We sell small motion parts online to people who build lens drives, little grippers and lab positioners. Lost steps are our most common complaint, so I want a closed-loop stepper motor in the NEMA 8 size, with its encoder built in. Plan on 20,000 a year. It has to bolt straight on: 20 mm square, four M2 threads on a 16 mm square that take screws 3 mm deep, a 15 mm pilot standing 1.5 mm high, and a 4 mm round shaft 10 mm long. The body is the usual 42 mm. End to end, with shaft and encoder, stay under 75 mm. Nothing may stick out more than 5 mm past the square, and then on one side only. It often rides on a moving arm, so 110 g at most.

Ratings for the listing: 1.8 degree steps, 20 mN m holding at 0.5 A and 5.2 ohm a phase, 600 rpm in normal work from a separate 24 V driver, and 1,000 pulses a turn plus an index that still counts cleanly over a couple of metres of cable. The shaft must take 20 N sideways at its tip and 2 N pushed inward. Rooms go up to 40 °C, and IP30 is enough. Returns eat our margin. It has to survive a 1 m drop in its box, a customer must be able to swap a damaged lead without soldering, and a 20 N tug on the motor lead mustn't break anything.

Build cost should be about $40, bought parts included. We do winding, assembly and test ourselves. Around us are the usual suppliers: machine shops, grinders, press shops, die casters, moulders, board houses, platers, spring and rubber makers, sheet metal and printing bureaus. Ask if you need something more special.

## Design

## What the ratings ask for

Both phases at 0.5 A and 5.2 ohm give 2 × 0.5² × 5.2 = 2.6 W of heat when cold. Copper gains 0.39% of resistance per kelvin, so at 107 °C it is 2.6 × 1.34 = 3.5 W. The encoder adds about 0.3 W: 5 V × 25 mA in its sensor, and about 2 V × 30 mA in its line driver for each of three pairs. The body and encoder have about 47 cm² of surface. At 12 W/m²K the 3.8 W give a rise of about 67 K, so about 107 °C in a 40 °C room. I choose class B wire and slot film, good for 130 °C. The 23 K left must cover iron loss and the windings' rise over the case, still to be worked out. The winding and encoder headers are rated to only 85 and 105 °C: both need hotter-rated types, and the fork sensor's limit must be confirmed.

A metal case that hot burns at a touch. So the listing calls for a driver that halves the current at rest, which leaves only about half the holding torque there. The heat then falls to about 1.05 W, encoder included, and the rise to about 19 K, or 59 °C in a 40 °C room. A short touch no longer burns, but a long grip still can, so the listing also says to let the motor cool before it is handled. Where the motor runs at full current for long, the listing calls for a vented guard on the customer's machine.

The worst shaft load is 20 N at the tip, 12.3 mm ahead of the front bearing's middle. With the bearings 34.4 mm apart, the front one carries 27 N and the rear one 7 N.

## Getting 1.8 degrees and 20 mN m into 20 mm

A can-stack motor is cheaper. For 1.8 degrees it would need 100 magnetised poles round a rotor of about 12 mm, each 0.37 mm wide, which is too fine to magnetise strongly. A geared one brings backlash. So this is a hybrid motor with direct drive: a 50-tooth rotor inside eight stator poles of five teeth each. The poles stand 45 degrees apart, or 6.25 tooth pitches, so each is a quarter pitch on from the last. That quarter is 1.8 degrees.

The 42 mm body splits into a 5.2 mm front cap, a 28.8 mm stack and an 8 mm rear cap. 

The usual rotor has one magnet between two cores. I estimate that the torque needs about 70 µWb for each pair of cores, 140 in all. One N38SH magnet filling the whole 11.7 mm rotor gives at most 1.22 T × 95 mm² = 116 µWb. I use two magnets, 10.5 × 1.4 mm, between four cores, with like poles facing and the middle cores turned half a tooth pitch. The torque estimate is then 20 to 23 mN m.

The shaft is 303 stainless because it is practically non-magnetic. A carbon steel shaft of 12.6 mm² could short about 22 µWb past each magnet. Bending gives 246 N mm / 6.28 mm³ = 39 MPa. Even doubled for the bearing's press fit, that is a third of this steel's fatigue limit of about 240 MPa.

## Keeping a 0.075 mm air gap

The stator bore is 11.85 mm and the rotor 11.7 mm. Tie screws cannot centre the caps: an M2 screw in a 2.2 mm hole has 0.1 mm of play each way, more than the gap. Each cap therefore has a turned register of 11.84 mm that enters the bore. The stack is honed after stacking, and the built rotor is ground on its journals.

My worst-case sum is 0.020 for registers, 0.015 for bearings and seats, 0.010 for bore and rotor, and 0.013 for bending: 0.058 mm. Plain bushes would add running clearance and wear to this, so I use two shielded 4 × 9 × 4 ball bearings.

A wave washer behind the rear bearing pushes the rotor forward with (0.60 − 0.46) mm × 41 N/mm = 5.7 N against a retaining ring in the pilot. An inward push of 2 N alone cannot move it. The rotor weighs about 26 g, so a knock above roughly 22 times gravity does. After 0.06 mm the shim lands on solid metal and the washer is not flattened. A selected shim takes up the stack's scatter.

## Iron and castings at this volume and price

We need 1.6 million stator sheets and 1.28 million rotor sheets a year, so both come from progressive dies, with half-sheared interlocks in place of welds or rivets. Silicon steel would lose less power at speed. The cost aim decides for DC01 strip: grippers and positioners hold still for much of their duty, and then the flux hardly alternates.

The caps and the encoder's base are die-cast in A380 and turned only where they fit. Zinc would cast well too. The three pieces hold nearly 4 cm³, though, and zinc would add about 15 g, most of the 22 g left under the limit.

The tie screws end in the same four threads that the customer uses. They engage 1.9 mm and leave 3.3 mm free, which saves a second set of holes in a crowded face.

## Copper in a very small slot

Each phase has four coils in series, with 28 turns of 0.18 mm wire each. At 69 mm a turn that is 7.7 m, or 5.2 ohm. With an estimated 1.9 mH, 24 V brings the current up in about 0.04 ms. At 600 rpm a quarter of the electrical cycle lasts 0.5 ms, so the current keeps up. I expect about 0.7 of the holding torque there.

Moulded slot walls need 0.6 mm at our moulder. The coils stand 1.7 mm apart, and such walls would cut that to 0.9 mm, less than the 1 mm that I keep for the needle. Polyester film of 0.19 mm lines the slots, and moulded nylon insulators cover only the ends.

## A lead that can be tugged and replaced

Flying leads are cheapest, but one torn lead is a returned motor. The motor lead plugs into a six-way header lying on a small board behind the stack, its mouth facing outward. A header standing on a board along the motor's side would need 4.6 + 0.8 = 5.4 mm, over the limit. This one stands 4.5 mm proud.

The tug passes through the header's own solder joints, but it should not reach those of the winding leads. The board has wings that catch behind the cap's wall when the plug is pulled out. Ribs in the moulded holder back it against a pull toward the encoder, and pads in the rear cap against a pull toward the flange.

## An encoder in 23 mm

The length limit leaves 23 mm behind the body. An encoder with its own two 4 mm bearings would need 8 mm on top of the 15.5 mm that I use, before any coupling. So the code disc sits on the motor's own shaft. An on-axis magnetic sensor is shorter, but its uncorrected error can exceed one 0.36 degree pulse.

A glass disc with 250 lines, read with fourfold interpolation, gives 1,000 pulses. It is centred optically on a brass hub. The remaining 0.007 mm at a reading radius of about 4.5 mm is 0.09 degrees. The reading gap is 0.3 mm, about as much as the stack's length scatters, so the hub has no stop on the shaft and is set with a gauge.

The fork sensor must pass over the disc from the side. Its board slides in between two pins until its shoulders stop on them, with 0.4 mm left between disc and throat. A line driver on the same board sends A, B and index as differential pairs for the long cable. The eight-way header also brings 5 V and ground. A turned aluminium cover closes the encoder. Shaft seals would add drag, and IP30 does not ask for them.

## Building and opening it

The stack is honed, lined, fitted with its insulators and wound. The header board is staked on, and the four leads are laid into its grooves and soldered. Cores and magnets go on the shaft from the middle outward, are ground and cleaned, and then get their bearings. The front cap takes ring, shim, stator and rotor; the rear cap follows with washer and selected shim, and four screws close the motor. Base and hub go on from behind, the encoder board slides in from the side, and the cover comes last, from behind. Two screws open the cover for service. The windings are not meant to be repaired.

## Check against the brief

- **Mounting face:** met for the 20 mm square, 16 mm hole pattern, 15 × 1.5 mm pilot and 4 × 10 mm shaft. Screw depth isn't shown: the threads are 3.3 mm free, and 3.0 mm with the shortest stack, before the tolerances of tie screw and caps. These must be summed and the screw's length reset. A longer screw runs into the tie screw, so the listing states a depth of 3 mm at most.
- **Size:** met without leads. Body 42 mm, overall 67.5 of 75 mm, 4.5 of 5 mm proud on one side. Plug and wires stand out further; ask the buyer if they count.
- **Mass:** met. Stator iron 37 g, rotor 26 g, castings 10 g, coils and tie screws 8 g and the rest 7 g make about 88 g, against 110 g.
- **Step, resistance and pulse count:** met by design at 1.8 degrees, 5.2 ohm and 1,000.
- **Holding torque, 600 rpm and heating at 40 °C:** to be tested, once the headers are changed. DC01 makes iron loss at speed a weak spot. Magnets at 107 °C lose about a tenth, leaving 18 to 21 mN m; the buyer must say whether 20 applies hot.
- **20 N sideways:** shaft stress is fine, but only 0.017 mm of air gap remains in the worst sum. To be tested.
- **2 N inward:** met by the 5.7 N preload.
- **Signal over the cable, IP30, boxed drop and 20 N tug:** to be tested.
- **Lead swap:** met, both leads plug in.
- **Cost:** not costed; quotes must be summed against the $40 before release. DC01 stampings, die castings and shared threads serve it. Honing, rotor grinding and liner folding work against it unless each is done in one pass or stroke.

There is no brake. With the current off, only detent torque and friction hold the shaft.

design.py (build123d, millimetres) builds the pieces and their assembly, and ends with product, the parts list, where each made piece names the folder of its shop programs. Its other words: bodies: what moves as one, the first standing still; joins: how the copies of a body hold; joints: a tree, each at 0 in the pose drawn; flexible: thin and springy; cables: drawn only; order: each copy with the way it comes from, and how far; show: about six seconds of the product at work; stands: false if it is held, hung or bolted down; mounted: what a wall, door or bench holds; set: formed after fitting; in_place: wound, tied or threaded where it sits; carries: the load of its use; yearly: how many are made in a year; spec: the ratings, loads, sizes and flows of such a product; drives: what moves each axis; tools: tool points with their payload. Part 1 of 2:

FILE: design.py
"""NEMA 8 closed-loop hybrid stepper motor, 42 mm body: 1.8 deg, 0.5 A and 5.2 ohm a phase, 20 mN m, 1000-pulse encoder.

Each piece has the motor's axis as its z, and the headers lie on its -x side.
"""
from math import cos, radians, sin, tan

from build123d import *


# Frame and mounting face (NEMA 8: 4 x M2 on a 16 square, pilot 15 h9 x 1.5, shaft 4 h7 x 10)
FRAME = 20
BODY_L = 42
HOLE_SQUARE = 16
PILOT_D, PILOT_H = 15, 1.5
SHAFT_D, SHAFT_OUT = 4, 10
M2, M1_6 = 2, 1.6
M2_CLEAR, M1_6_CLEAR = 2.2, 1.8
M2_PITCH, M1_6_PITCH = 0.4, 0.35
LEAD_IN = 0.3
EDGE = 0.2

# Laminations
SHEET = 0.36
STATOR_SHEETS = 80
STACK_L = STATOR_SHEETS * SHEET
STACK_R = 1.6
RIDGE = 0.1  # two sides of a sheet lie so much further in, which ribs the stack
NOTCH_AT, NOTCH_W, NOTCH_DEEP = 6, 1.4, 0.4  # marks the rolling direction; each sheet lies a quarter turn on
SEAM_AT, SEAM_W = -5.8, 0.8
LOCK_D, LOCK_PEG_D, LOCK_H = 0.8, 0.82, 0.18  # half-sheared interlocks, each peg tight in the next pit
STATOR_LOCK_AT, STATOR_LOCKS = (8.45, 5.7), 4
POLES, POLE_TEETH, ROTOR_TEETH = 8, 5, 50
POLE_PITCH, TOOTH_PITCH = 360 / POLES, 360 / ROTOR_TEETH
# The stack's bore is honed, and the built rotor is ground on its journals. At worst the registers then take 0.02 of the air gap,
# the bearings and their seats 0.015, bore and rotor 0.005 each, and the shaft's bend under 20 N and the magnets' pull 0.013: 0.058 in all.
ROTOR_D, AIR_GAP = 11.7, 0.075
STATOR_BORE = ROTOR_D + 2 * AIR_GAP
GAP_MOUTH, GAP_FLOOR, GAP_DEEP = 0.45, 0.33, 0.33  # between two teeth
POLE_W, SHOE_W, SHOE_BACK, YOKE = 1.5, 3.25, 6.6, 8.75  # the last two from the axis

# Rotor
CORE_SHEETS = 16
CORE_L = CORE_SHEETS * SHEET
CORE_BORE, SEAT_D = 4.03, 4.05  # pressed on a plain seat, which is ground with the journals
ROTOR_LOCK_R, ROTOR_LOCKS = 3.8, 4
MAGNET_D, MAGNET_BORE, MAGNET_T = 10.5, 4.2, 1.4  # about 70 microweber a pair of cores, for 20 to 23 mN m
ROTOR_L = 4 * CORE_L + 2 * MAGNET_T
SPACER_D, SPACER_BORE, SPACER_L = 5.5, 4.2, 2.3
SHAFT_L, TAIL_D, TAIL_L = 61.5, 3.99, 12  # the tail takes the disc hub
JOURNAL_D = SHAFT_D + 0.004  # k5 under the inner rings
SHAFT_CHAMFER = 0.3

# Bearings (684ZZ), retaining ring and preload
BEARING_D, BEARING_W, INNER_RING_D = 9, 4, 5.6
OUTER_RING_BORE, SHIELD_BORE, SHIELD_SUNK, SHIELD_T = 7.5, 5.7, 0.2, 0.2
BALLS, BALL_D, BALL_CIRCLE = 7, 1.6, 6.5
CLIP_SUNK, CLIP_T = 0.8, 0.8
CLIP_W, CLIP_LUG, CLIP_EYE, CLIP_GAP = 1.3, 2.5, 1, 1  # DIN 472 9 x 0.8: its back, its lugs and their holes
CLIP_GROOVE_D, CLIP_GROOVE_W = 9.4, 0.9  # DIN 472 groove for a 9 bore
SHIM_D, SHIM_BORE = 8.8, 6.5  # both shims bear on the outer rings only
FRONT_SHIM_T = 0.2  # keeps the retaining ring's lugs off the turning inner ring
SHIM_T = 0.5  # chosen from 0.2 to 0.8 in steps of 0.05 at assembly, to take up the scatter of the stacks
WAVE_D, WAVE_BORE, WAVE_T, WAVE_FREE, WAVES = 7.9, 6.1, 0.12, 0.6, 3  # 41 N/mm; fitted 0.46 high, it gives 5.7 N at 810 MPa
WAVE_RECESS_D, WAVE_RECESS = 8.1, 0.4  # a push on the shaft lands the shim on this recess's rim after 0.06, with the washer at 1150 MPa

# Caps
FRONT_L = 5.2
REAR_L = BODY_L - FRONT_L - STACK_L
CAP_R = 2
DRAFT_OUT, DRAFT_IN = 1, 2
RELIEF_D, RELIEF_W, RELIEF_DEEP = 16, 0.6, 0.2  # round the pilot's root
ROOM, ROOM_R, CAST_R = 8.99, 0.6, 0.5  # octagon round the coil ends, from the axis
FRONT_ROOM_DEEP, REAR_ROOM_DEEP = 3, 5.2
BOSS_D = 12.2
REGISTER_D, REGISTER_H = STATOR_BORE - 0.01, 1.1  # centres the cap in the honed bore
POCKET_DEEP, REAR_HOLE = 5.3, 6.5
CORNER_R, CORNER_DEEP = 2.5, 1.5  # room for the tie screws' heads
BOARD_NOTCH_W, TONGUE_NOTCH_W, NOTCH_END, TONGUE_DEEP = 11.9, 9.2, 6.7, 6.9
PAD_W = 4  # two pads back the winding board's wings when the leads are pulled toward the flange
TIE_L, TIE_HEAD = 37.2, (3.5, 1.3)  # engages 1.9, and leaves 3.3 of each mounting thread free, 3 on the shortest stack

# Slot liners, insulators and coils
# The thinnest nylon wall that fills is 0.6, so the slots are lined with polyester film and only the end insulators are moulded
FILM_T, FILM_R, FILM_PLAY = 0.19, 0.2, 0.02  # class B; its inner bend radius
CUFF = 0.4  # a liner stands so far out of each end of the stack, and into the insulator
LINER_L = STACK_L + 2 * CUFF
LINED_POLE_W = POLE_W + 2 * (FILM_T + FILM_PLAY)
INSULATOR_T, END_PLATE_H = 0.6, 0.9
FENCE_IN, FENCE_H = 8.2, 2.5
LIP_BACK, LIP_W, LIP_H = 6.95, 4.2, 2.1  # lips and the liners' flaps are wider than the coil, and leave the needle 1 between two poles
KEY_D, KEY_L = 1, 2.5  # a key goes down the far corner of each liner
WIRE_PIN_R, WIRE_PIN_W = LIP_BACK - INSULATOR_T / 2, 1.4  # crossovers and leads run round them, and three carry the board
COIL_BUILD = (1, 1.45)  # at the shoe and at the yoke: the enamelled wire fills 60% of it, and two coils stand 1.7 apart
WIRE_D, TURNS = 0.18, 28  # 69 mm a turn: 5.2 ohm and about 1.9 mH a phase
PHASE_AMPS, PHASE_OHMS, HOLDING_TORQUE = 0.5, 5.2, 0.02  # A, ohm, N m

# Winding header (JST S6B-ZR), its board and its holder
HEADER_PROUD = 4.5
ZH_W, ZH_H, ZH_DEEP = 10.5, 3.7, 4.6
ZH_PINS, ZH_PITCH = 6, 1.5
ZH_ROW, ZH_PIN_D, ZH_HOLE = 5.1, 0.5, 0.7  # the row of tails, from the mouth
ZH_MOUTH = FRAME / 2 + HEADER_PROUD
WINDING_BOARD_AT, WINDING_BOARD_T = 3.9, 0.8  # behind the stack
WINDING_BOARD_IN, WINDING_BOARD_STEP, WINDING_BOARD_OUT = 6.4, 9.4, 13.2  # from the axis
WINDING_BOARD_W = 11.6
WING_OUT, WING_L = 8.7, 1.5  # the plug pushes the board against the bearing boss and pulls its wings against the cap's wall
LEAD_PITCH, LEAD_GROOVE_W, LEAD_GROOVE_END = 1.8, 1, 7.2  # the four leads are laid into open grooves, and soldered on the board's rear face
LAND_AT, LAND_SIZE = 8.15, (0.85, 1.2)
POST_AT, POST_SIZE, BOARD_PEG_D, BOARD_PEG_HOLE = (-8, 4.65), (2.4, 1.6), 1.2, 1.3
BOARD_HEAD_D, BOARD_HEAD_H = 2, 0.35  # heat-staked on the board
HOLDER_W, HOLDER_WALL, HOLDER_R, HOLDER_BLEND, HOLDER_SILL = 13.2, 1, 0.9, 0.35, 4.3
TONGUE_T, RIB_T, RIB_PITCH, HOLDER_PLAY = 1.2, 0.8, 3, 0.05
HOLDER_PEG_AT, HOLDER_PEG_D, HOLDER_PEG_HOLE = (-7.9, 2.5), 1.2, 1.4
HOLDER_HEAD_D, HOLDER_SINK_D = 2.3, 2.4  # heat-staked in countersinks, under the encoder's seat
HOLDER_PEG_L = REAR_L - TONGUE_DEEP - (HOLDER_SINK_D - HOLDER_PEG_HOLE) / 2

# Encoder
COVER_D, COVER_L = 20, 14.5
COVER_BORE, COVER_END = 18, 0.8
WINDOW_W, WINDOW_DEEP = 14, 2.6
WINDOW_END, WINDOW_R = 0.4, 1.5  # its inner end, from the axis
COVER_SCREW_AT, COVER_SINK_D = 4, 3.4
COVER_SCREW_L = 4  # a second screw lies opposite
BASE_D, BASE_T, BASE_HOLE = COVER_BORE - 0.05, 1.5, 4.5  # floor, lugs and pillars are turned to slide in the cover
SPIGOT_D, SPIGOT_H = REAR_HOLE - 0.03, 1
BASE_SCREW_R, BASE_SCREW_ANGLE, SMALL_SCREW_L = 7.2, 45, 4
LUG_W, LUG_IN, LUG_H = 4, 5.2, 6
PILLAR_W, PILLAR_IN, PILLAR_H, PILLAR_SCREW_AT = 5.6, 5.7, 10.8, (1, 7.2)
PILLAR_THREAD, PILLAR_DRILLED = 3.8, 5
PIN_AT, PIN_D, PIN_L, PIN_DEEP = (-1.4, 7.2), 1, 4, 3  # the board slides in between two pins until its shoulders nest on them
PIN_PLAY = 0.02  # between the pins and the board's flanks
HUB_AT, HUB_D, HUB_L = 1.9, 8, 4  # its height is set with a gauge from the pillars, as the stack's length scatters by the whole reading gap
HUB_NECK_D, HUB_NECK_L = 6.2, 2.3
SET_SCREW_L, SET_SCREW_ANGLE = 2, 140
DISC_D, DISC_BORE, DISC_T = 11, 5, 0.3
# With the hub clamped on a mandrel of the tail's size, the disc is shifted under a microscope until its track runs true, and bonded.
# That takes out the play of both fits, and leaves 0.007 of eccentricity, or 0.09 deg.
HUB_SEAT_D, HUB_SEAT_L = DISC_BORE - 0.06, 0.8  # room to centre the disc
SENSOR_IN, SENSOR_THROAT, SENSOR_OUT = 3.6, 5.9, 8  # from the axis
SENSOR_W, SENSOR_H = 6.4, 4
SENSOR_SLOT, SENSOR_GAP = 1.4, 0.3  # the disc runs near the motor-side jaw, and stays clear when the shaft is pushed in to its stop
SENSOR_PINS, SENSOR_PITCH, SENSOR_ROW, SENSOR_HOLE = 5, 1.27, 6.9, 0.6
SENSOR_PEG_AT, SENSOR_PEG_HOLE, SENSOR_PEG_L, SENSOR_EAR = (6.6, 4), 0.8, 1, (1.4, 0.8)  # two pegs set it on the board, not its leads
SENSOR_PEG_D = SENSOR_PEG_HOLE - 0.02
ENCODER_BOARD_D, ENCODER_BOARD_T = 17.6, 1.2
LINE_DRIVER_AT, LINE_DRIVER_SIZE = 2.8, (5, 4.4, 1.2)  # between the header and the sensor's pins, 0.5 under the cover's end

# Encoder header (Molex PicoBlade 53048-0810)
PICO_W, PICO_H, PICO_DEEP = 11.75, 3.5, 5.5
PICO_PINS, PICO_PITCH, PICO_ROW, PICO_HOLE = 8, 1.25, 4.45, 0.5
PICO_MOUTH = 6.4  # from the axis; its corners clear the cover's bore by 0.3

# Places along the axis, from the mounting face
STACK_FRONT = -FRONT_L
STACK_REAR = STACK_FRONT - STACK_L
CLIP_FACE = PILOT_H - CLIP_SUNK
FRONT_BEARING = CLIP_FACE - CLIP_T - FRONT_SHIM_T - BEARING_W
ROTOR_FRONT = FRONT_BEARING - SPACER_L
ROTOR_REAR = ROTOR_FRONT - ROTOR_L
REAR_BEARING = ROTOR_REAR - SPACER_L - BEARING_W
DISC_AT = HUB_AT + HUB_L + HUB_NECK_L  # behind the rear cap

ON_BASE = (Align.CENTER, Align.CENTER, Align.MIN)
HANGING = (Align.CENTER, Align.CENTER, Align.MAX)


def polar(r, angle):
    return r * cos(radians(angle)), r * sin(radians(angle))


def turned(point, angle):
    return tuple(Vector(point).rotate(Axis.Z, angle))[:2]


def both_sides(x, y):
    return [(x, y), (x, -y)]


def row(x, pitch, count):
    return [(x, (k - (count - 1) / 2) * pitch) for k in range(count)]


def slope(height, draft):
    return height * tan(radians(draft))


TIE_HOLES = [(x * HOLE_SQUARE / 2, y * HOLE_SQUARE / 2) for x, y in ((1, 1), (-1, 1), (-1, -1), (1, -1))]
STATOR_LOCK_SPOTS = [turned(STATOR_LOCK_AT, k * 360 / STATOR_LOCKS) for k in range(STATOR_LOCKS)]
ROTOR_LOCK_SPOTS = [polar(ROTOR_LOCK_R, k * 360 / ROTOR_LOCKS) for k in range(ROTOR_LOCKS)]
BASE_SCREWS = [polar(BASE_SCREW_R, BASE_SCREW_ANGLE + turn) for turn in (0, 180)]
PILLAR_SCREWS, PIN_SPOTS, SENSOR_PEGS = both_sides(*PILLAR_SCREW_AT), both_sides(*PIN_AT), both_sides(*SENSOR_PEG_AT)
ZH_SPOTS = row(ZH_ROW - ZH_MOUTH, ZH_PITCH, ZH_PINS)
LANDS, LEAD_GROOVES = row(-LAND_AT, LEAD_PITCH, 4), row(-LEAD_GROOVE_END, LEAD_PITCH, 4)
PICO_SPOTS = row(PICO_ROW - PICO_MOUTH, PICO_PITCH, PICO_PINS)
SENSOR_SPOTS = row(SENSOR_ROW, SENSOR_PITCH, SENSOR_PINS)


# ---------------------------------------------------------------- laminations

def tooth_gap(way):
    """The gap between two teeth, about its mouth; it runs outward (1) or inward (-1)."""
    flare = (GAP_MOUTH - GAP_FLOOR) / 2
    corners = [(-GAP_DEEP, -GAP_MOUTH / 2 - flare), (GAP_DEEP, -GAP_FLOOR / 2), (GAP_DEEP, GAP_FLOOR / 2), (-GAP_DEEP, GAP_MOUTH / 2 + flare)]
    return [(way * x, way * y) for x, y in corners]


def stator_outline():
    with BuildSketch() as outline:
        RectangleRounded(FRAME, FRAME - 2 * RIDGE, STACK_R)
        with Locations((-FRAME / 2, NOTCH_AT)):
            Rectangle(2 * NOTCH_DEEP, NOTCH_W, mode=Mode.SUBTRACT)
        with PolarLocations(0, 2), Locations((-FRAME / 2, SEAM_AT)):
            Rectangle(2 * RIDGE, SEAM_W, mode=Mode.SUBTRACT)
    return outline.sketch


def slot_outline(*half):
    """The slot between two poles, from the corners of its half beside the pole on +x, up to the yoke."""
    yoke = half[-1][0]
    return [*half, (yoke, slope(yoke, POLE_PITCH / 2)), *[turned((x, -y), POLE_PITCH) for x, y in reversed(half)]]


def toothed_bore(stock=0):
    gaps = POLE_TEETH - 1
    with BuildSketch() as bore:
        Circle(STATOR_BORE / 2 - stock)
        with PolarLocations(0, POLES), PolarLocations(STATOR_BORE / 2, gaps, -(gaps - 1) / 2 * TOOTH_PITCH, gaps * TOOTH_PITCH):
            Polygon(*tooth_gap(1), align=None)
    return bore.sketch


WINDING_SLOT = slot_outline((STATOR_BORE / 2 - 0.7, SHOE_W / 2), (SHOE_BACK, SHOE_W / 2), (SHOE_BACK, POLE_W / 2), (YOKE, POLE_W / 2))


def stator_window():
    with BuildSketch() as window:
        add(toothed_bore())
        with PolarLocations(0, POLES):
            Polygon(*WINDING_SLOT, align=None)
    return window.sketch


def rotor_outline(stock=0):
    with BuildSketch() as outline:
        Circle(ROTOR_D / 2 + stock)
        with PolarLocations(ROTOR_D / 2, ROTOR_TEETH, TOOTH_PITCH / 2):
            Polygon(*tooth_gap(-1), align=None, mode=Mode.SUBTRACT)
    return outline.sketch


def lamination(outline, window, holes, locks, last):
    """A sheet with half-sheared interlocks; the last of a stack has holes in their place."""
    with BuildPart() as sheet:
        with BuildSketch():
            add(outline)
            add(window, mode=Mode.SUBTRACT)
            if holes:
                with Locations(*holes):
                    Circle(M2_CLEAR / 2, mode=Mode.SUBTRACT)
        extrude(amount=SHEET)
        with Locations(*locks):
            Cylinder(LOCK_D / 2, SHEET if last else LOCK_H, align=ON_BASE, mode=Mode.SUBTRACT)
        if not last:
            with Locations(Plane.XY.offset(SHEET)), Locations(*locks):
                Cylinder(LOCK_PEG_D / 2, LOCK_H, align=ON_BASE)
    return sheet.part


def make_stator_lamination():
    return lamination(stator_outline(), stator_window(), TIE_HOLES, STATOR_LOCK_SPOTS, last=False)


def make_stator_end_lamination():
    return lamination(stator_outline(), stator_window(), TIE_HOLES, STATOR_LOCK_SPOTS, last=True)


def make_rotor_lamination():
    return lamination(rotor_outline(), Circle(CORE_BORE / 2), [], ROTOR_LOCK_SPOTS, last=False)


def make_rotor_end_lamination():
    return lamination(rotor_outline(), Circle(CORE_BORE / 2), [], ROTOR_LOCK_SPOTS, last=True)


# ---------------------------------------------------------------- winding

def liner_section(off):
    """The corners of a slot liner, off from the iron: behind the shoe, up the pole, along the yoke, and back down the next pole."""
    return slot_outline((SHOE_BACK + off, LIP_W / 2), (SHOE_BACK + off, POLE_W / 2 + off), (YOKE - off, POLE_W / 2 + off))


def make_slot_liner():
    """One strip of film, folded to the slot; its flaps wrap the backs of both shoes."""
    outer, inner = liner_section(0), liner_section(FILM_T)
    with BuildPart() as liner:
        with BuildSketch() as section:
            Polygon(*outer, *reversed(inner), align=None)
            for corners, radius in ((inner, FILM_R), (outer, FILM_R + FILM_T)):
                fillet([section.vertices().sort_by_distance(corner)[0] for corner in corners[1:-1]], radius)
        extrude(amount=LINER_L, dir=(0, 0, 1))
    return liner.part


def octagon(inside):
    return RegularPolygon(inside, POLES, major_radius=False, rotation=POLE_PITCH / 2, mode=Mode.PRIVATE)


def insulator():
    """An end plate on each pole, between a fence and a lip that keep the coil's end. It stands on the poles between the liners' cuffs, and covers their edges."""
    lip, outside, from_lip = LIP_BACK - INSULATOR_T, FENCE_IN + INSULATOR_T, (Align.MIN, Align.CENTER, Align.MIN)
    key_r = (YOKE - FILM_T - FILM_PLAY - KEY_D / 2) / cos(radians(POLE_PITCH / 2))
    with BuildPart() as body:
        with BuildSketch(Plane.XY.offset(CUFF)):
            add(octagon(outside))
            add(octagon(FENCE_IN), mode=Mode.SUBTRACT)
            with PolarLocations(key_r, POLES, POLE_PITCH / 2):
                Circle(KEY_D / 2)
        extrude(amount=FENCE_H - CUFF)
        with PolarLocations(lip, POLES):
            Box(outside - lip, POLE_W - 2 * FILM_PLAY, CUFF, align=from_lip)
            with Locations((0, 0, CUFF)):
                Box(outside - lip, LINED_POLE_W, END_PLATE_H - CUFF, align=from_lip)
                Box(INSULATOR_T, LIP_W, LIP_H - CUFF, align=from_lip)
        with Locations((0, 0, CUFF)), PolarLocations(key_r, POLES, POLE_PITCH / 2):
            Cone(KEY_D / 2 - slope(KEY_L, 2 * DRAFT_IN), KEY_D / 2, KEY_L, align=HANGING)
    return body.part


def make_front_insulator():
    return insulator()


def board_posts():
    """Two posts outside the fence; their feet stand on the yoke, beyond the liners' cuffs."""
    with BuildPart() as posts:
        with BuildSketch(Plane.XY.offset(CUFF)), Locations(*both_sides(*POST_AT)):
            SlotOverall(*POST_SIZE, rotation=90)
        extrude(amount=WINDING_BOARD_AT - CUFF, taper=DRAFT_OUT)
        with BuildSketch(Plane.XY.offset(CUFF)):
            add(octagon(FENCE_IN))
        extrude(amount=WINDING_BOARD_AT - CUFF, taper=-DRAFT_OUT, mode=Mode.SUBTRACT)
        with BuildSketch():
            with Locations(*both_sides(*POST_AT)):
                SlotOverall(*POST_SIZE, rotation=90)
            add(octagon(YOKE + FILM_PLAY), mode=Mode.SUBTRACT)
        extrude(amount=CUFF)
    return posts.part


def pegged_insulator(peg_l):
    """With pins for the wires, and two posts whose pegs pass through the board."""
    with BuildPart() as rear:
        add(insulator())
        add(board_posts())
        with Locations((0, 0, WINDING_BOARD_AT)), Locations(*both_sides(*POST_AT)):
            Cylinder(BOARD_PEG_D / 2, peg_l, align=ON_BASE)
        with BuildSketch(Plane.XY.offset(LIP_H)), PolarLocations(WIRE_PIN_R, POLES):
            SlotOverall(WIRE_PIN_W, INSULATOR_T - 0.02, rotation=90)
        extrude(amount=WINDING_BOARD_AT - LIP_H)
    return rear.part


def make_rear_insulator():
    with BuildPart() as rear:
        add(pegged_insulator(WINDING_BOARD_T))
        with Locations((0, 0, WINDING_BOARD_AT + WINDING_BOARD_T)), Locations(*both_sides(*POST_AT)):
            Cylinder(BOARD_HEAD_D / 2, BOARD_HEAD_H, align=ON_BASE)
    return rear.part


def make_coil():
    """Needle-wound round the pole on +x, and drawn as the bundle of its turns."""
    bend, length = 0.1, STACK_L + 2 * END_PLATE_H
    with BuildPart() as coil:
        for at, build in zip((LIP_BACK, FENCE_IN), COIL_BUILD):
            with BuildSketch(Plane.YZ.offset(at)):
                RectangleRounded(LINED_POLE_W + 2 * build, length + 2 * build, bend + build)
        loft(ruled=True)
        with BuildSketch(Plane.YZ):
            RectangleRounded(LINED_POLE_W, length, bend)
        extrude(amount=YOKE, mode=Mode.SUBTRACT)
    return coil.part


def winding_board_outline():
    side = WINDING_BOARD_W / 2
    wing = [turned((r, -WING_L), 180 - POLE_PITCH) for r in (WINDING_BOARD_IN, WING_OUT)]
    half = [(-WINDING_BOARD_IN, slope(WINDING_BOARD_IN, POLE_PITCH / 2)), *wing, (side - WING_OUT / cos(radians(POLE_PITCH)), side),
            (0.5 - WINDING_BOARD_STEP, side), (-0.5 - WINDING_BOARD_STEP, ZH_W / 2), (-WINDING_BOARD_OUT, ZH_W / 2)]
    with BuildSketch() as outline:
        Polygon(*half, *[(x, -y) for x, y in reversed(half)], align=None)
        with Locations(*LEAD_GROOVES):
            SlotOverall(3 * LEAD_GROOVE_W, LEAD_GROOVE_W, align=(Align.MIN, Align.CENTER), mode=Mode.SUBTRACT)
    return outline.sketch


def make_winding_board():
    with BuildPart() as board:
        with BuildSketch():
            add(winding_board_outline())
            for spots, d in ((ZH_SPOTS, ZH_HOLE), (both_sides(*POST_AT), BOARD_PEG_HOLE)):
                with Locations(*spots):
                    Circle(d / 2, mode=Mode.SUBTRACT)
        extrude(amount=WINDING_BOARD_T)
    return board.part


def make_winding_header():
    """JST S6B-ZR, standing on z = 0, its mouth toward -x. Its tails are trimmed after soldering."""
    wall, socket, tail, pin_z = 0.5, 3.5, 1.4, 1.4
    from_mouth = (Align.MIN, Align.CENTER, Align.MIN)
    with BuildPart() as header:
        with Locations((-ZH_MOUTH, 0, 0)):
            Box(ZH_DEEP, ZH_W, ZH_H, align=from_mouth)
            with Locations(*both_sides(ZH_DEEP, (ZH_W - wall) / 2)):
                Box(1, wall, ZH_H, align=from_mouth)
            with Locations((0, 0, wall)):
                Box(socket, ZH_W - 2 * wall, ZH_H - 2 * wall, align=from_mouth, mode=Mode.SUBTRACT)
            # key slots in the ends, latch windows in the top, a pip underneath
            with Locations((0, 0, ZH_H - 1.3)):
                Box(2, ZH_W, 0.7, align=from_mouth, mode=Mode.SUBTRACT)
            with Locations((0, 0, ZH_H - 0.2)), Locations(*both_sides(1.6, ZH_W / 2 - 1)):
                Box(ZH_DEEP - 1.6, 0.8, 0.2, align=from_mouth, mode=Mode.SUBTRACT)
            with Locations((0, 0, ZH_H - 0.8)), Locations(*both_sides(ZH_DEEP - 0.6, ZH_W / 2 - 1)):
                Box(0.6, 0.8, 0.8, align=from_mouth, mode=Mode.SUBTRACT)
            with Locations((0, 0, -0.25)):
                Box(0.6, 0.8, 0.25, align=from_mouth)
        with Locations(*ZH_SPOTS):
            with Locations((0, 0, -tail)):
                Cylinder(ZH_PIN_D / 2, tail + pin_z + ZH_PIN_D / 2, align=ON_BASE)
            with Locations((0, 0, pin_z)):
                Box(ZH_ROW - 0.9, 0.35, 0.35, align=(Align.MAX, Align.CENTER, Align.CENTER))
    return header.part


def holder_hollow(reach=0):
    """What the hood leaves open for the board and the header; reach runs it on outward, above the sill."""
    sill = TONGUE_DEEP - HOLDER_SILL
    with BuildPart() as hollow:
        for floor, start in ((0, HOLDER_WALL - ZH_MOUTH + slope(REAR_L, DRAFT_OUT)), (sill, -ZH_MOUTH - 1 - reach)):
            with BuildSketch(Plane.XY.offset(floor)), Locations((start, 0)):
                Rectangle(ZH_MOUTH + reach, HOLDER_W - 2 * HOLDER_WALL - 2 * slope(TONGUE_DEEP - floor, DRAFT_OUT), align=(Align.MIN, Align.CENTER))
            extrude(amount=TONGUE_DEEP - floor, taper=-DRAFT_OUT)
    return hollow.part


def holder_hood():
    """The hood's outside; its inner side follows the draft of the rear cap."""
    top, back = TONGUE_DEEP - HOLDER_PLAY, REAR_L - TONGUE_DEEP
    with BuildPart() as hood:
        with BuildSketch(Plane.XY.offset(top)), Locations((-ZH_MOUTH, 0)):
            Rectangle(HEADER_PROUD + 1, HOLDER_W, align=(Align.MIN, Align.CENTER))
        extrude(amount=-top - back, taper=DRAFT_OUT)
        fillet(hood.edges().filter_by(Axis.X).group_by(Axis.Z)[0], HOLDER_R)
        fillet(hood.faces().sort_by(Axis.X)[0].edges().sort_by(Axis.Z)[:-1], HOLDER_BLEND)
        split(bisect_by=Plane((-FRAME / 2 - HOLDER_PLAY, 0, TONGUE_DEEP), z_dir=(1, 0, slope(1, DRAFT_OUT))), keep=Keep.BOTTOM)
    return hood.part


def pegged_holder(peg_l):
    """A hood behind the winding header; z = 0 lies on the floor of the rear cap's notch, and +z points to the stack."""
    from_wall, wall = (Align.MIN, Align.CENTER, Align.MIN), HOLDER_WALL / 2 - ZH_MOUTH
    with BuildPart() as holder:
        add(holder_hood())
        add(holder_hollow(), mode=Mode.SUBTRACT)
        # two ribs lie on the board, and take a pull on the leads toward the encoder off its pegs
        with Locations(*both_sides(wall, RIB_PITCH / 2)):
            Box(HEADER_PROUD - HOLDER_WALL, RIB_T, TONGUE_DEEP - WINDING_BOARD_AT - WINDING_BOARD_T, align=from_wall)
        # the tongue, pegged in the cap's notch
        with Locations((-FRAME / 2 - HOLDER_WALL, 0, 0)):
            Box(FRAME / 2 + HOLDER_WALL - NOTCH_END - 0.3, TONGUE_NOTCH_W - 0.4, TONGUE_T, align=from_wall)
        with Locations(*both_sides(*HOLDER_PEG_AT)):
            Cylinder(HOLDER_PEG_D / 2, peg_l, align=HANGING)
    return holder.part


def make_header_holder():
    with BuildPart() as holder:
        add(pegged_holder(HOLDER_PEG_L))
        with Locations((0, 0, -HOLDER_PEG_L)), Locations(*both_sides(*HOLDER_PEG_AT)):
            Cone(HOLDER_HEAD_D / 2, HOLDER_PEG_HOLE / 2, (HOLDER_HEAD_D - HOLDER_PEG_HOLE) / 2, align=HANGING)
    return holder.part


# ---------------------------------------------------------------- caps: z = 0 on the stack, +z away from it

def cap_body(length, stock=0):
    """The drafted square; stock stands on both ends."""
    grown = slope(stock, DRAFT_OUT)
    with BuildPart() as body:
        with BuildSketch(Plane.XY.offset(-stock)):
            RectangleRounded(FRAME + 2 * grown, FRAME + 2 * grown, CAP_R + grown)
        extrude(amount=length + 2 * stock, taper=DRAFT_OUT)
    return body.part


def coil_room(deep, stock=0):
    """The ring-shaped hollow round the bearing boss."""
    grown = slope(stock, DRAFT_IN)
    with BuildPart() as room:
        with BuildSketch(Plane.XY.offset(-stock)):
            RegularPolygon(ROOM + grown, POLES, major_radius=False, rotation=POLE_PITCH / 2)
        extrude(amount=deep + stock, taper=DRAFT_IN)
        fillet(room.edges().group_by(Axis.Z)[1], ROOM_R)
        with Locations((0, 0, -stock)):
            Cone(BOSS_D / 2 - grown, BOSS_D / 2 + slope(deep, DRAFT_IN), deep + stock, align=ON_BASE, mode=Mode.SUBTRACT)
        fillet(room.faces().sort_by(Axis.Z)[-1].edges(), CAST_R)
    return room.part


def rear_room(stock=0):
    """The rear cap's hollow, less the pads behind the winding board's wings."""
    top = WINDING_BOARD_AT + WINDING_BOARD_T
    with BuildPart() as room:
        add(coil_room(REAR_ROOM_DEEP, stock))
        with BuildSketch(Plane.XY.offset(top)), PolarLocations((BOSS_D / 2 + ROOM) / 2, 2, 180 - POLE_PITCH, 4 * POLE_PITCH):
            Rectangle(ROOM - BEARING_D / 2, PAD_W)
        extrude(amount=REAR_L - top, taper=-10, mode=Mode.SUBTRACT)
    return room.part


def header_notch(stock=0):
    """The way out for the winding board, with a deeper step for the holder's tongue."""
    grown = slope(stock, DRAFT_IN)
    with BuildPart() as notch:
        for width, deep in ((BOARD_NOTCH_W + 2 * slope(REAR_ROOM_DEEP, DRAFT_IN), REAR_ROOM_DEEP), (TONGUE_NOTCH_W + 2 * slope(TONGUE_DEEP, DRAFT_IN), TONGUE_DEEP)):
            end = NOTCH_END - slope(deep, DRAFT_IN) if deep == TONGUE_DEEP else BOSS_D / 2 + 0.02
            with BuildSketch(Plane.XY.offset(-stock)), Locations((grown - end, 0)):
                Rectangle(HEADER_PROUD + 1, width + 2 * grown, align=(Align.MAX, Align.CENTER))
            extrude(amount=deep + stock, taper=DRAFT_IN)
    return notch.part


def corner_reliefs(stock=0):
    with BuildPart() as reliefs:
        with BuildSketch(Plane.XY.offset(REAR_L - CORNER_DEEP)), PolarLocations(0, 4), Locations((FRAME / 2, FRAME / 2)):
            size = FRAME - HOLE_SQUARE + 2 * CORNER_R
            RectangleRounded(size, size, CORNER_R)
        extrude(amount=CORNER_DEEP + stock, taper=-DRAFT_IN)
    return reliefs.part


def pilot_relief(stock=0):
    inner, outer, flank = (RELIEF_D - RELIEF_W) / 2, (RELIEF_D + RELIEF_W) / 2, 10
    with BuildPart() as relief:
        with BuildSketch(Plane.XZ):
            Polygon((inner + slope(RELIEF_DEEP, flank), FRONT_L - RELIEF_DEEP), (outer - slope(RELIEF_DEEP, flank), FRONT_L - RELIEF_DEEP),
                    (outer + slope(stock, flank), FRONT_L + stock), (inner - slope(stock, flank), FRONT_L + stock), align=None)
        revolve(axis=Axis.Z)
    return relief.part


def rim(part, d, z):
    """The round edge of that diameter at that height."""
    return part.edges().filter_by(GeomType.CIRCLE).filter_by(lambda e: abs(2 * e.radius - d) < 1e-3 and (e.arc_center - Vector(0, 0, z)).length < 1e-3)


def make_front_cap():
    top = FRONT_L + PILOT_H
    with BuildPart() as cap:
        add(cap_body(FRONT_L))
        add(coil_room(FRONT_ROOM_DEEP), mode=Mode.SUBTRACT)
        add(pilot_relief(), mode=Mode.SUBTRACT)
        Cylinder(REGISTER_D / 2, REGISTER_H, align=HANGING)
        with Locations((0, 0, FRONT_L)):
            Cylinder(PILOT_D / 2, PILOT_H, align=ON_BASE)
            with Locations(*TIE_HOLES):
                Hole(M2 / 2)
        Hole(BEARING_D / 2)
        with Locations((0, 0, FRONT_L + CLIP_FACE)):
            Cylinder(CLIP_GROOVE_D / 2, CLIP_GROOVE_W, align=HANGING, mode=Mode.SUBTRACT)
        chamfer(rim(cap, PILOT_D, top) + rim(cap, BEARING_D, top) + rim(cap, REGISTER_D, -REGISTER_H), EDGE)
        chamfer(rim(cap, BEARING_D, -REGISTER_H), LEAD_IN)
    return cap.part


def make_rear_cap():
    with BuildPart() as cap:
        add(cap_body(REAR_L))
        for hollow in (rear_room(), header_notch(), corner_reliefs()):
            add(hollow, mode=Mode.SUBTRACT)
        Cylinder(REGISTER_D / 2, REGISTER_H, align=HANGING)
        with Locations((0, 0, POCKET_DEEP)):
            Cylinder(BEARING_D / 2, POCKET_DEEP + REGISTER_H, align=HANGING, mode=Mode.SUBTRACT)
            Cylinder(WAVE_RECESS_D / 2, WAVE_RECESS, align=ON_BASE, mode=Mode.SUBTRACT)
        Hole(REAR_HOLE / 2)
        with Locations(*TIE_HOLES):
            Hole(M2_CLEAR / 2)
        with Locations((0, 0, REAR_L)):
            with Locations(*BASE_SCREWS):
                CounterSinkHole(M1_6 / 2, M1_6_CLEAR / 2, REAR_L - WINDING_BOARD_AT, 90)
            with Locations(*both_sides(*HOLDER_PEG_AT)):
                CounterSinkHole(HOLDER_PEG_HOLE / 2, HOLDER_SINK_D / 2, REAR_L - TONGUE_DEEP, 90)
        chamfer(rim(cap, REGISTER_D, -REGISTER_H), EDGE)
        chamfer(rim(cap, BEARING_D, -REGISTER_H) + rim(cap, REAR_HOLE, REAR_L), LEAD_IN)
    return cap.part


# ---------------------------------------------------------------- rotor and bearings

def ring(d, bore, length):
    with BuildPart() as part:
        with BuildSketch():
            Circle(d / 2)
            Circle(bore / 2, mode=Mode.SUBTRACT)
        extrude(amount=length)
    return part.part


def make_shaft():
    """z = 0 in the plane of the mounting face. The cores are pressed on the seat between the two journals."""
    end, ramp = SHAFT_OUT - SHAFT_L, 0.2
    with BuildPart() as shaft:
        with BuildSketch(Plane.XZ):
            steps = [(0, end), (TAIL_D, end), (TAIL_D, end + TAIL_L), (JOURNAL_D, end + TAIL_L + ramp),
                     (JOURNAL_D, ROTOR_REAR), (SEAT_D, ROTOR_REAR + ramp), (SEAT_D, ROTOR_FRONT - ramp), (JOURNAL_D, ROTOR_FRONT),
                     (JOURNAL_D, 0), (SHAFT_D, ramp), (SHAFT_D, SHAFT_OUT), (0, SHAFT_OUT)]
            Polygon(*[(d / 2, z) for d, z in steps], align=None)
        revolve(axis=Axis.Z)
        chamfer(rim(shaft, SHAFT_D, SHAFT_OUT) + rim(shaft, TAIL_D, end), SHAFT_CHAMFER)
    return shaft.part


def make_magnet():
    return ring(MAGNET_D, MAGNET_BORE, MAGNET_T)


def make_spacer():
    return ring(SPACER_D, SPACER_BORE, SPACER_L)


def make_inner_ring():
    """The inner ring with the balls in its raceway."""
    with BuildPart() as inner:
        add(ring(INNER_RING_D, SHAFT_D, BEARING_W))
        with Locations((0, 0, BEARING_W / 2)), PolarLocations(BALL_CIRCLE / 2, BALLS):
            Sphere(BALL_D / 2)
    return inner.part


def make_outer_ring():
    """The outer ring with its raceway and two shields. The rear one slides in its cap, and its balls take the preload."""
    with BuildPart() as outer:
        add(ring(BEARING_D, OUTER_RING_BORE, BEARING_W))
        chamfer(rim(outer, BEARING_D, 0) + rim(outer, BEARING_D, BEARING_W), 0.1)
        with Locations((0, 0, BEARING_W / 2)):
            Torus(BALL_CIRCLE / 2, BALL_D / 2 + 0.01, mode=Mode.SUBTRACT)
        with Locations((0, 0, SHIELD_SUNK), (0, 0, BEARING_W - SHIELD_SUNK - SHIELD_T)):
            add(ring(OUTER_RING_BORE, SHIELD_BORE, SHIELD_T))
    return outer.part


def make_retaining_ring():
    """DIN 472, as it sits in its groove: it tapers from its back to the two lugs on +x."""
    outer, shift, lug_angle = CLIP_GROOVE_D / 2, CLIP_W / 5, 22
    eye = polar(outer - CLIP_LUG / 2, lug_angle)
    with BuildPart() as clip:
        with BuildSketch():
            Circle(outer)
            with Locations((shift, 0)):
                Circle(outer - CLIP_W + shift, mode=Mode.SUBTRACT)
            with PolarLocations(outer - CLIP_LUG, 2, -lug_angle, 4 * lug_angle):
                RectangleRounded(2 * CLIP_LUG, 2 * CLIP_EYE, 0.9 * CLIP_EYE, align=(Align.MIN, Align.CENTER))
            Circle(outer, mode=Mode.INTERSECT)
            Rectangle(CLIP_GROOVE_D, CLIP_GAP, align=(Align.MIN, Align.CENTER), mode=Mode.SUBTRACT)
            with Locations(*both_sides(*eye)):
                Circle(CLIP_EYE / 2, mode=Mode.SUBTRACT)
        extrude(amount=CLIP_T)
    return clip.part


def make_front_shim():
    return ring(SHIM_D, SHIM_BORE, FRONT_SHIM_T)


def make_shim():
    return ring(SHIM_D, SHIM_BORE, SHIM_T)


def make_wave_washer():
    """Drawn at its free height."""
    angles = range(0, 360, 15)
    rise = [(WAVE_FREE - WAVE_T) / 2 * (1 - cos(radians(WAVES * a))) for a in angles]
    edges = [Edge.make_spline([(*polar(d / 2, a), z) for a, z in zip(angles, rise)], periodic=True, parameters=list(range(len(angles) + 1))) for d in (WAVE_BORE, WAVE_D)]
    with BuildPart() as washer:
        add(Solid.extrude(Face.make_surface_from_curves(*edges), (0, 0, WAVE_T)))
    return washer.part


# ---------------------------------------------------------------- encoder: z = 0 on the rear cap, +z away from it

def base_posts():
    """Two lugs for the cover and two pillars for the board, on a floor that is yet to be trimmed round."""
    with BuildPart() as posts:
        Cylinder(BASE_D, BASE_T, align=ON_BASE)
        for turn, start, width, height in ((0, LUG_IN, LUG_W, LUG_H), (90, PILLAR_IN, PILLAR_W, PILLAR_H)):
            with BuildSketch(Plane.XY.offset(BASE_T)), PolarLocations(start, 2, turn):
                RectangleRounded(BASE_D / 2, width, ROOM_R, align=(Align.MIN, Align.CENTER))
            extrude(amount=height - BASE_T, taper=DRAFT_OUT)
        floor = posts.faces().filter_by(Axis.Z).filter_by_position(Axis.Z, BASE_T - 0.01, BASE_T + 0.01)[0]
        fillet([edge for root in floor.inner_wires() for edge in root.edges()], CAST_R)
    return posts.part


def make_encoder_base():
    with BuildPart() as base:
        add(base_posts())
        Cylinder(BASE_D / 2, PILLAR_H, align=ON_BASE, mode=Mode.INTERSECT)
        Cylinder(SPIGOT_D / 2, SPIGOT_H, align=HANGING)
        chamfer(rim(base, SPIGOT_D, -SPIGOT_H), EDGE)
        Hole(BASE_HOLE / 2)
        with Locations(*BASE_SCREWS):
            Hole(M1_6_CLEAR / 2)
        with Locations((0, 0, PILLAR_H)), Locations(*PILLAR_SCREWS):
            Hole(M1_6 / 2, PILLAR_THREAD)
            Hole((M1_6 - M1_6_PITCH) / 2, PILLAR_DRILLED)
        with Locations((0, 0, PILLAR_H)), Locations(*PIN_SPOTS):
            Hole(PIN_D / 2, PIN_DEEP)
        with Locations((0, 0, COVER_SCREW_AT)):
            Cylinder(M1_6 / 2, BASE_D, rotation=(0, 90, 0), mode=Mode.SUBTRACT)
    return base.part


def make_locating_pin():
    """ISO 8750 coiled spring pin, as it sits in its hole."""
    with BuildPart() as pin:
        add(ring(PIN_D, 0.6 * PIN_D, PIN_L))
        chamfer(rim(pin, PIN_D, 0) + rim(pin, PIN_D, PIN_L), 0.1 * PIN_D)
    return pin.part


def make_disc_hub():
    with BuildPart() as hub:
        for d, length in ((HUB_D, HUB_L), (HUB_NECK_D, HUB_L + HUB_NECK_L), (HUB_SEAT_D, HUB_L + HUB_NECK_L + HUB_SEAT_L)):
            Cylinder(d / 2, length, align=ON_BASE)
        Hole(SHAFT_D / 2)
        chamfer(rim(hub, SHAFT_D, 0), LEAD_IN)
        chamfer(rim(hub, HUB_D, 0) + rim(hub, HUB_D, HUB_L) + rim(hub, HUB_SEAT_D, HUB_L + HUB_NECK_L + HUB_SEAT_L), EDGE)
        with Locations((0, 0, HUB_L / 2)):
            Cylinder(M2 / 2, HUB_D, rotation=(0, 90, 0), align=ON_BASE, mode=Mode.SUBTRACT)
    return hub.part


def make_code_disc():
    return ring(DISC_D, DISC_BORE, DISC_T)


def make_fork_sensor():
    """It hangs under the board, whose underside is z = 0."""
    with BuildPart() as sensor:
        with Locations((SENSOR_IN, 0, 0)):
            Box(SENSOR_OUT - SENSOR_IN, SENSOR_W, SENSOR_H, align=(Align.MIN, Align.CENTER, Align.MAX))
        with Locations((0, 0, DISC_AT - SENSOR_GAP - PILLAR_H)):
            Box(2 * SENSOR_THROAT, SENSOR_W, SENSOR_SLOT, align=ON_BASE, mode=Mode.SUBTRACT)
        with Locations(*SENSOR_SPOTS):
            Box(0.3, 0.3, ENCODER_BOARD_T + 0.7, align=ON_BASE)
        ear_w, ear_t = SENSOR_EAR
        with BuildSketch(), Locations((SENSOR_PEG_AT[0], 0)):
            SlotCenterToCenter(2 * SENSOR_PEG_AT[1], ear_w, rotation=90)
        extrude(amount=-ear_t)
        with Locations(*SENSOR_PEGS):
            Cylinder(SENSOR_PEG_D / 2, SENSOR_PEG_L, align=ON_BASE)
        chamfer(sensor.edges().filter_by(GeomType.CIRCLE).group_by(Axis.Z)[-1], 0.15)
    return sensor.part


def encoder_board_outline():
    """Its leading half is narrowed to pass between the pins. Each shoulder's corner is a hole of the pin's size, drilled with those for the sensor's pegs."""
    x, y = PIN_AT[0] + PIN_D / 2, PIN_AT[1] - (PIN_D + PIN_PLAY) / 2
    with BuildSketch() as outline:
        Circle(ENCODER_BOARD_D / 2)
        with Locations(*both_sides(x, y + ENCODER_BOARD_D / 2)):
            RectangleRounded(ENCODER_BOARD_D, ENCODER_BOARD_D, PIN_D / 2, align=(Align.MAX, Align.CENTER), mode=Mode.SUBTRACT)
    return outline.sketch


def make_encoder_board():
    with BuildPart() as board:
        with BuildSketch():
            add(encoder_board_outline())
            for spots, d in ((PILLAR_SCREWS, M1_6_CLEAR), (PICO_SPOTS, PICO_HOLE), (SENSOR_SPOTS, SENSOR_HOLE), (SENSOR_PEGS, SENSOR_PEG_HOLE)):
                with Locations(*spots):
                    Circle(d / 2, mode=Mode.SUBTRACT)
        extrude(amount=ENCODER_BOARD_T)
    return board.part


def make_encoder_header():
    """Molex PicoBlade 53048-0810, standing on z = 0, its mouth toward -x."""
    wall, socket, shell, pin, pin_z = 0.5, 3, 4, 0.3, 2
    from_mouth = (Align.MIN, Align.CENTER, Align.MIN)
    with BuildPart() as header:
        with Locations((-PICO_MOUTH, 0, 0)):
            Box(shell, PICO_W, PICO_H, align=from_mouth)
            with Locations(*both_sides(shell, (PICO_W - 0.8) / 2)):
                Box(PICO_DEEP - shell, 0.8, PICO_H, align=from_mouth)
            with Locations((0, 0, wall)):
                Box(socket, PICO_W - 2 * wall, PICO_H - 2 * wall, align=from_mouth, mode=Mode.SUBTRACT)
        with Locations(*PICO_SPOTS), Locations((pin / 2, 0, pin_z)):
            Box(pin, pin, pin_z + ENCODER_BOARD_T + 0.6, align=(Align.MAX, Align.CENTER, Align.MAX))
            Box(PICO_ROW - 0.6, pin, 2 * pin, align=(Align.MAX, Align.CENTER, Align.MAX))
    return header.part


def make_line_driver():
    """TSSOP-16, standing on z = 0."""
    length, width, height = LINE_DRIVER_SIZE
    with BuildPart() as driver:
        with Locations((0, 0, 0.1)):
            Box(length, width, height - 0.1, align=ON_BASE)
        with GridLocations(0.65, 1, 8, 1):
            for span, top in ((width + 0.8, 0.6), (width + 2, 0.15)):
                Box(0.25, span, top, align=ON_BASE)
    return driver.part


def make_encoder_cover():
    with BuildPart() as cover:
        Cylinder(COVER_D / 2, COVER_L, align=ON_BASE)
        Cylinder(COVER_BORE / 2, COVER_L - COVER_END, align=ON_BASE, mode=Mode.SUBTRACT)
        chamfer(rim(cover, COVER_BORE, 0), LEAD_IN)
        chamfer(rim(cover, COVER_D, 0) + rim(cover, COVER_D, COVER_L), EDGE)
        with BuildSketch(Plane.XY.offset(COVER_L)), Locations((-WINDOW_END, 0)):
            RectangleRounded(COVER_D, WINDOW_W, WINDOW_R, align=(Align.MAX, Align.CENTER))
        extrude(amount=-WINDOW_DEEP, mode=Mode.SUBTRACT)
        with Locations(*[Plane((way * COVER_D / 2, 0, COVER_SCREW_AT), z_dir=(way, 0, 0)) for way in (1, -1)]):
            CounterSinkHole(M1_6_CLEAR / 2, COVER_SINK_D / 2, 2, 90)
    return cover.part


# ---------------------------------------------------------------- screws

def cross_recess(span, deep):
    with BuildPart() as recess:
        with BuildSketch():
            Rectangle(span, span / 4.5)
            Rectangle(span / 4.5, span)
        extrude(amount=-deep)
        Cone(span / 8, span / 2, deep, align=HANGING, mode=Mode.INTERSECT)
    return recess.part


def pan_screw(d, length, head_d, head_h):
    with BuildPart() as screw:
        Cylinder(head_d / 2, head_h, align=ON_BASE)
        fillet(rim(screw, head_d, head_h), 0.6 * head_h)
        Cylinder(d / 2, length, align=HANGING)
        chamfer(rim(screw, d, -length), 0.12 * d)
        with Locations((0, 0, head_h)):
            add(cross_recess(1.05 * d, 0.55 * d), mode=Mode.SUBTRACT)
    return screw.part


def make_tie_screw():
    """JIS B 1111 M2, with the small head."""
    return pan_screw(M2, TIE_L, *TIE_HEAD)


def make_encoder_screw():
    """ISO 7045 M1.6."""
    return pan_screw(M1_6, SMALL_SCREW_L, 3.2, 1.3)


def make_cover_screw():
    """ISO 7046 M1.6, from the top of its head."""
    head_d, land = 3, 0.1
    with BuildPart() as screw:
        with BuildSketch(Plane.XZ):
            Polygon((0, -COVER_SCREW_L), (M1_6 / 2, -COVER_SCREW_L), (M1_6 / 2, -land - (head_d - M1_6) / 2), (head_d / 2, -land), (head_d / 2, 0), (0, 0), align=None)
        revolve(axis=Axis.Z)
        chamfer(rim(screw, M1_6, -COVER_SCREW_L), EDGE)
        add(cross_recess(M1_6, 0.8), mode=Mode.SUBTRACT)
    return screw.part


def make_set_screw():
    """ISO 4026 M2, from its top."""
    with BuildPart() as screw:
        Cylinder(M2 / 2, SET_SCREW_L, align=HANGING)
        chamfer(rim(screw, M2, -SET_SCREW_L), 0.24)
        with BuildSketch():
            RegularPolygon(0.45, 6, major_radius=False)
        extrude(amount=-0.8, mode=Mode.SUBTRACT)
    return screw.part


# ---------------------------------------------------------------- assembly

MOTOR = Location(Plane.YZ) * Pos(0, FRAME / 2, 0)


def ahead(x, turn=0):
    """A place on the axis, +z toward the output."""
    return MOTOR * Pos(0, 0, x) * Rot(0, 0, turn)


def astern(x, turn=0):
    """A place on the axis, +z toward the encoder."""
    return MOTOR * Pos(0, 0, x) * Rot(180, 0, 0) * Rot(0, 0, turn)

# From the rear: core, magnet, two cores half a tooth on, magnet, core; the magnets' like poles face each other.
CORES = [(ROTOR_REAR + k * CORE_L + magnets * MAGNET_T, turn) for k, (magnets, turn) in enumerate(((0, 0), (1, TOOTH_PITCH / 2), (1, TOOTH_PITCH / 2), (2, 0)))]
ENCODER = astern(-BODY_L)
COVER_SCREW_TOP = COVER_D / 2 - 0.1

if __name__ == "__main__":
    stator_sheet, rotor_sheet, rotor_end = make_stator_lamination(), make_rotor_lamination(), make_rotor_end_lamination()
    coil, magnet, spacer, inner_ring, outer_ring = make_coil(), make_magnet(), make_spacer(), make_inner_ring(), make_outer_ring()
    tie_screw, encoder_screw, cover_screw = make_tie_screw(), make_encoder_screw(), make_cover_screw()
    liner, locating_pin = make_slot_liner(), make_locating_pin()
    assembly = Compound(children=[
        ahead(STACK_FRONT) * make_front_cap(),  # Front cap-1
        astern(STACK_REAR) * make_rear_cap(),  # Rear cap-1
        *[ahead(STACK_REAR + k * SHEET, 90 * (k + 1)) * stator_sheet for k in range(STATOR_SHEETS - 1)],  # Stator lamination
        ahead(STACK_FRONT - SHEET) * make_stator_end_lamination(),  # Stator end lamination-1
        *[ahead(STACK_REAR - CUFF, k * POLE_PITCH) * liner for k in range(POLES)],  # Slot liner
        ahead(STACK_FRONT) * make_front_insulator(),  # Front insulator-1
        astern(STACK_REAR) * make_rear_insulator(),  # Rear insulator-1
        *[astern(STACK_REAR + STACK_L / 2, 180 + k * POLE_PITCH) * coil for k in range(POLES)],  # Coil
        ahead(STACK_REAR - WINDING_BOARD_AT - WINDING_BOARD_T) * make_winding_board(),  # Winding board-1
        ahead(STACK_REAR - WINDING_BOARD_AT) * make_winding_header(),  # Winding header-1
        ahead(STACK_REAR - TONGUE_DEEP) * make_header_holder(),  # Header holder-1
        ahead(0) * make_shaft(),  # Shaft-1
        *[ahead(x + k * SHEET, turn) * rotor_sheet for x, turn in CORES for k in range(CORE_SHEETS - 1)],  # Rotor lamination
        *[ahead(x + CORE_L - SHEET, turn) * rotor_end for x, turn in CORES],  # Rotor end lamination
        *[ahead(x + CORE_L) * magnet for x, _ in CORES[::2]],  # Rotor magnet
        *[ahead(x) * spacer for x in (ROTOR_FRONT, ROTOR_REAR - SPACER_L)],  # Spacer
        *[ahead(x) * inner_ring for x in (FRONT_BEARING, REAR_BEARING)],  # Bearing inner ring
        *[ahead(x) * outer_ring for x in (FRONT_BEARING, REAR_BEARING)],  # Bearing outer ring
        ahead(CLIP_FACE - CLIP_T, -20) * make_retaining_ring(),  # Retaining ring-1
        ahead(FRONT_BEARING + BEARING_W) * make_front_shim(),  # Front shim-1
        astern(REAR_BEARING) * make_shim(),  # Shim-1
        astern(REAR_BEARING - SHIM_T) * make_wave_washer(),  # Wave washer-1
        *[astern(CORNER_DEEP - BODY_L) * Pos(*spot) * tie_screw for spot in TIE_HOLES],  # Tie screw
        ENCODER * make_encoder_base(),  # Encoder base-1
        *[ENCODER * Pos(*spot, PILLAR_H - PIN_DEEP) * locating_pin for spot in PIN_SPOTS],  # Locating pin
        *[ENCODER * Pos(*spot, BASE_T) * encoder_screw for spot in BASE_SCREWS],  # Base screw
        ENCODER * Pos(0, 0, HUB_AT) * Rot(0, 0, SET_SCREW_ANGLE) * make_disc_hub(),  # Disc hub-1
        ENCODER * Rot(0, 0, SET_SCREW_ANGLE) * Pos(TAIL_D / 2 + SET_SCREW_L, 0, HUB_AT + HUB_L / 2) * Rot(0, 90, 0) * make_set_screw(),  # Set screw-1
        ENCODER * Pos(0, 0, DISC_AT) * make_code_disc(),  # Code disc-1
        ENCODER * Pos(0, 0, PILLAR_H) * make_encoder_board(),  # Encoder board-1
        ENCODER * Pos(0, 0, PILLAR_H) * make_fork_sensor(),  # Fork sensor-1
        ENCODER * Pos(0, 0, PILLAR_H + ENCODER_BOARD_T) * make_encoder_header(),  # Encoder header-1
        ENCODER * Pos(LINE_DRIVER_AT, 0, PILLAR_H + ENCODER_BOARD_T) * make_line_driver(),  # Line driver-1
        *[ENCODER * Pos(*spot, PILLAR_H + ENCODER_BOARD_T) * encoder_screw for spot in PILLAR_SCREWS],  # Board screw
        ENCODER * make_encoder_cover(),  # Encoder cover-1
        *[ENCODER * Rot(0, 0, turn) * Pos(COVER_SCREW_TOP, 0, COVER_SCREW_AT) * Rot(0, 90, 0) * cover_screw for turn in (180, 0)],  # Cover screw
    ])


def copies(name, count, first=1):
    return [f"{name}-{k}" for k in range(first, first + count)]


def wire(*stations):
    """Winding wire through (x, y, height) behind the stack."""
    spots = [(astern(STACK_REAR) * Pos(*station)).position for station in stations]
    ways = [((b - a).normalized() + (c - b).normalized()).normalized() for a, b, c in zip(spots, spots[1:], spots[2:])]
    ways = [(spots[1] - spots[0]).normalized(), *ways, (spots[-1] - spots[-2]).normalized()]
    return {"d": WIRE_D, "finish": "copper", "through": [["stator", [round(v, 2) for v in spot], [round(v, 2) for v in way]] for spot, way in zip(spots, ways)]}


def coil_end(pole, side):
    """Where the wire leaves the coil of that pole."""
    return (*turned(((LIP_BACK + FENCE_IN) / 2, side * POLE_W / 2), pole * POLE_PITCH), END_PLATE_H + sum(COIL_BUILD) / 2 + WIRE_D / 2)


def round_pin(pole, height):
    return (*polar(LIP_BACK + WIRE_D / 2, pole * POLE_PITCH), height)


def into_land(land):
    """Up the board's groove, and over on to the land."""
    (x, y), back = LEAD_GROOVES[land], WINDING_BOARD_AT + WINDING_BOARD_T + WIRE_D / 2
    return (x + WIRE_D, -y, WINDING_BOARD_AT - 2 * WIRE_D), (x + WIRE_D, -y, back + WIRE_D / 2), (LANDS[land][0], -y, back)


# Pole 4 lies under the board. Phase A is on poles 2, 0, 6, 4 and phase B on 3, 1, 7, 5, in series and in alternate senses.
CROSSOVERS = [wire(coil_end(pole, -1), round_pin(pole - 1, height), coil_end(pole - 2, 1)) for first, height in ((2, 2.6), (3, 2.9)) for pole in range(first, first - 6, -2)]
LEADS = [
    wire(coil_end(2, 1), round_pin(3, 2.6), *into_land(0)),
    wire(coil_end(4, -1), *into_land(1)),
    wire(coil_end(3, 1), round_pin(4, 2.7), *into_land(2)),
    wire(coil_end(5, -1), *into_land(3)),
]
STATOR_STACK = [*copies("Stator lamination", STATOR_SHEETS - 1), "Stator end lamination-1"]
CORE_STACKS = [[*copies("Rotor lamination", CORE_SHEETS - 1, k * (CORE_SHEETS - 1) + 1), f"Rotor end lamination-{k + 1}"] for k in range(4)]
ROTOR_STACK = [*CORE_STACKS[0], "Rotor magnet-1", *CORE_STACKS[1], *CORE_STACKS[2], "Rotor magnet-2", *CORE_STACKS[3]]
FORE, AFT = [1, 0, 0], [-1, 0, 0]
AXIS_Z = FRAME / 2
BEARING = f"deep-groove ball bearing 684ZZ, {SHAFT_D} x {BEARING_D} x {BEARING_W}"


def stacked(name, sheets):
    return {"group": name, "steps": [{"put": sheets[:1]}, *[{"put": [sheet], "from": FORE, "travel": 2} for sheet in sheets[1:]]]}


product = {
    "name": "NEMA 8 closed-loop hybrid stepper motor",
    "yearly": 20000,
    "pieces": {
        "Front cap": {"folder": "front_cap", "material": "aluminium A380", "finish": "aluminium"},
        "Rear cap": {"folder": "rear_cap", "material": "aluminium A380", "finish": "black paint"},
        "Stator lamination": {"folder": "stator_lamination", "material": "steel DC01", "finish": "blackened steel"},
        "Stator end lamination": {"folder": "stator_end_lamination", "material": "steel DC01", "finish": "blackened steel"},
        "Rotor lamination": {"folder": "rotor_lamination", "material": "steel DC01", "finish": "steel"},
        "Rotor end lamination": {"folder": "rotor_end_lamination", "material": "steel DC01", "finish": "steel"},
        "Slot liner": {"folder": "slot_liner", "material": "PET", "finish": "#eeeadb plastic"},
        "Front insulator": {"folder": "front_insulator", "material": "PA6", "finish": "white plastic"},
        "Rear insulator": {"folder": "rear_insulator", "material": "PA6", "finish": "white plastic", "set": True},
        "Winding board": {"folder": "winding_board", "material": "FR4", "finish": "green plastic"},
        "Header holder": {"folder": "header_holder", "material": "PBT-GF30", "finish": "black plastic", "set": True},
        "Shaft": {"folder": "shaft", "material": "stainless steel 303", "finish": "stainless steel"},
        "Spacer": {"folder": "spacer", "material": "PA6", "finish": "black plastic"},
        "Encoder base": {"folder": "encoder_base", "material": "aluminium A380", "finish": "aluminium"},
        "Disc hub": {"folder": "disc_hub", "material": "brass C360", "finish": "brass"},
        "Encoder board": {"folder": "encoder_board", "material": "FR4", "finish": "green plastic"},
        "Encoder cover": {"folder": "encoder_cover", "material": "aluminium 6061-T6", "finish": "black anodised"},
        # only the wire is bought: each coil is wound on its pole, and drawn as one bundle
        "Coil": {"bought": f"enamelled copper winding wire {WIRE_D} mm, class B, {TURNS} turns, {PHASE_OHMS / 4} ohm, {PHASE_AMPS} A", "material": "copper", "finish": "copper", "grams": 0.44},
        "Rotor magnet": {"bought": f"NdFeB ring magnet N38SH {MAGNET_D} x {MAGNET_BORE} x {MAGNET_T}, magnetised along its axis", "material": "NdFeB", "finish": "nickel", "grams": 0.75},
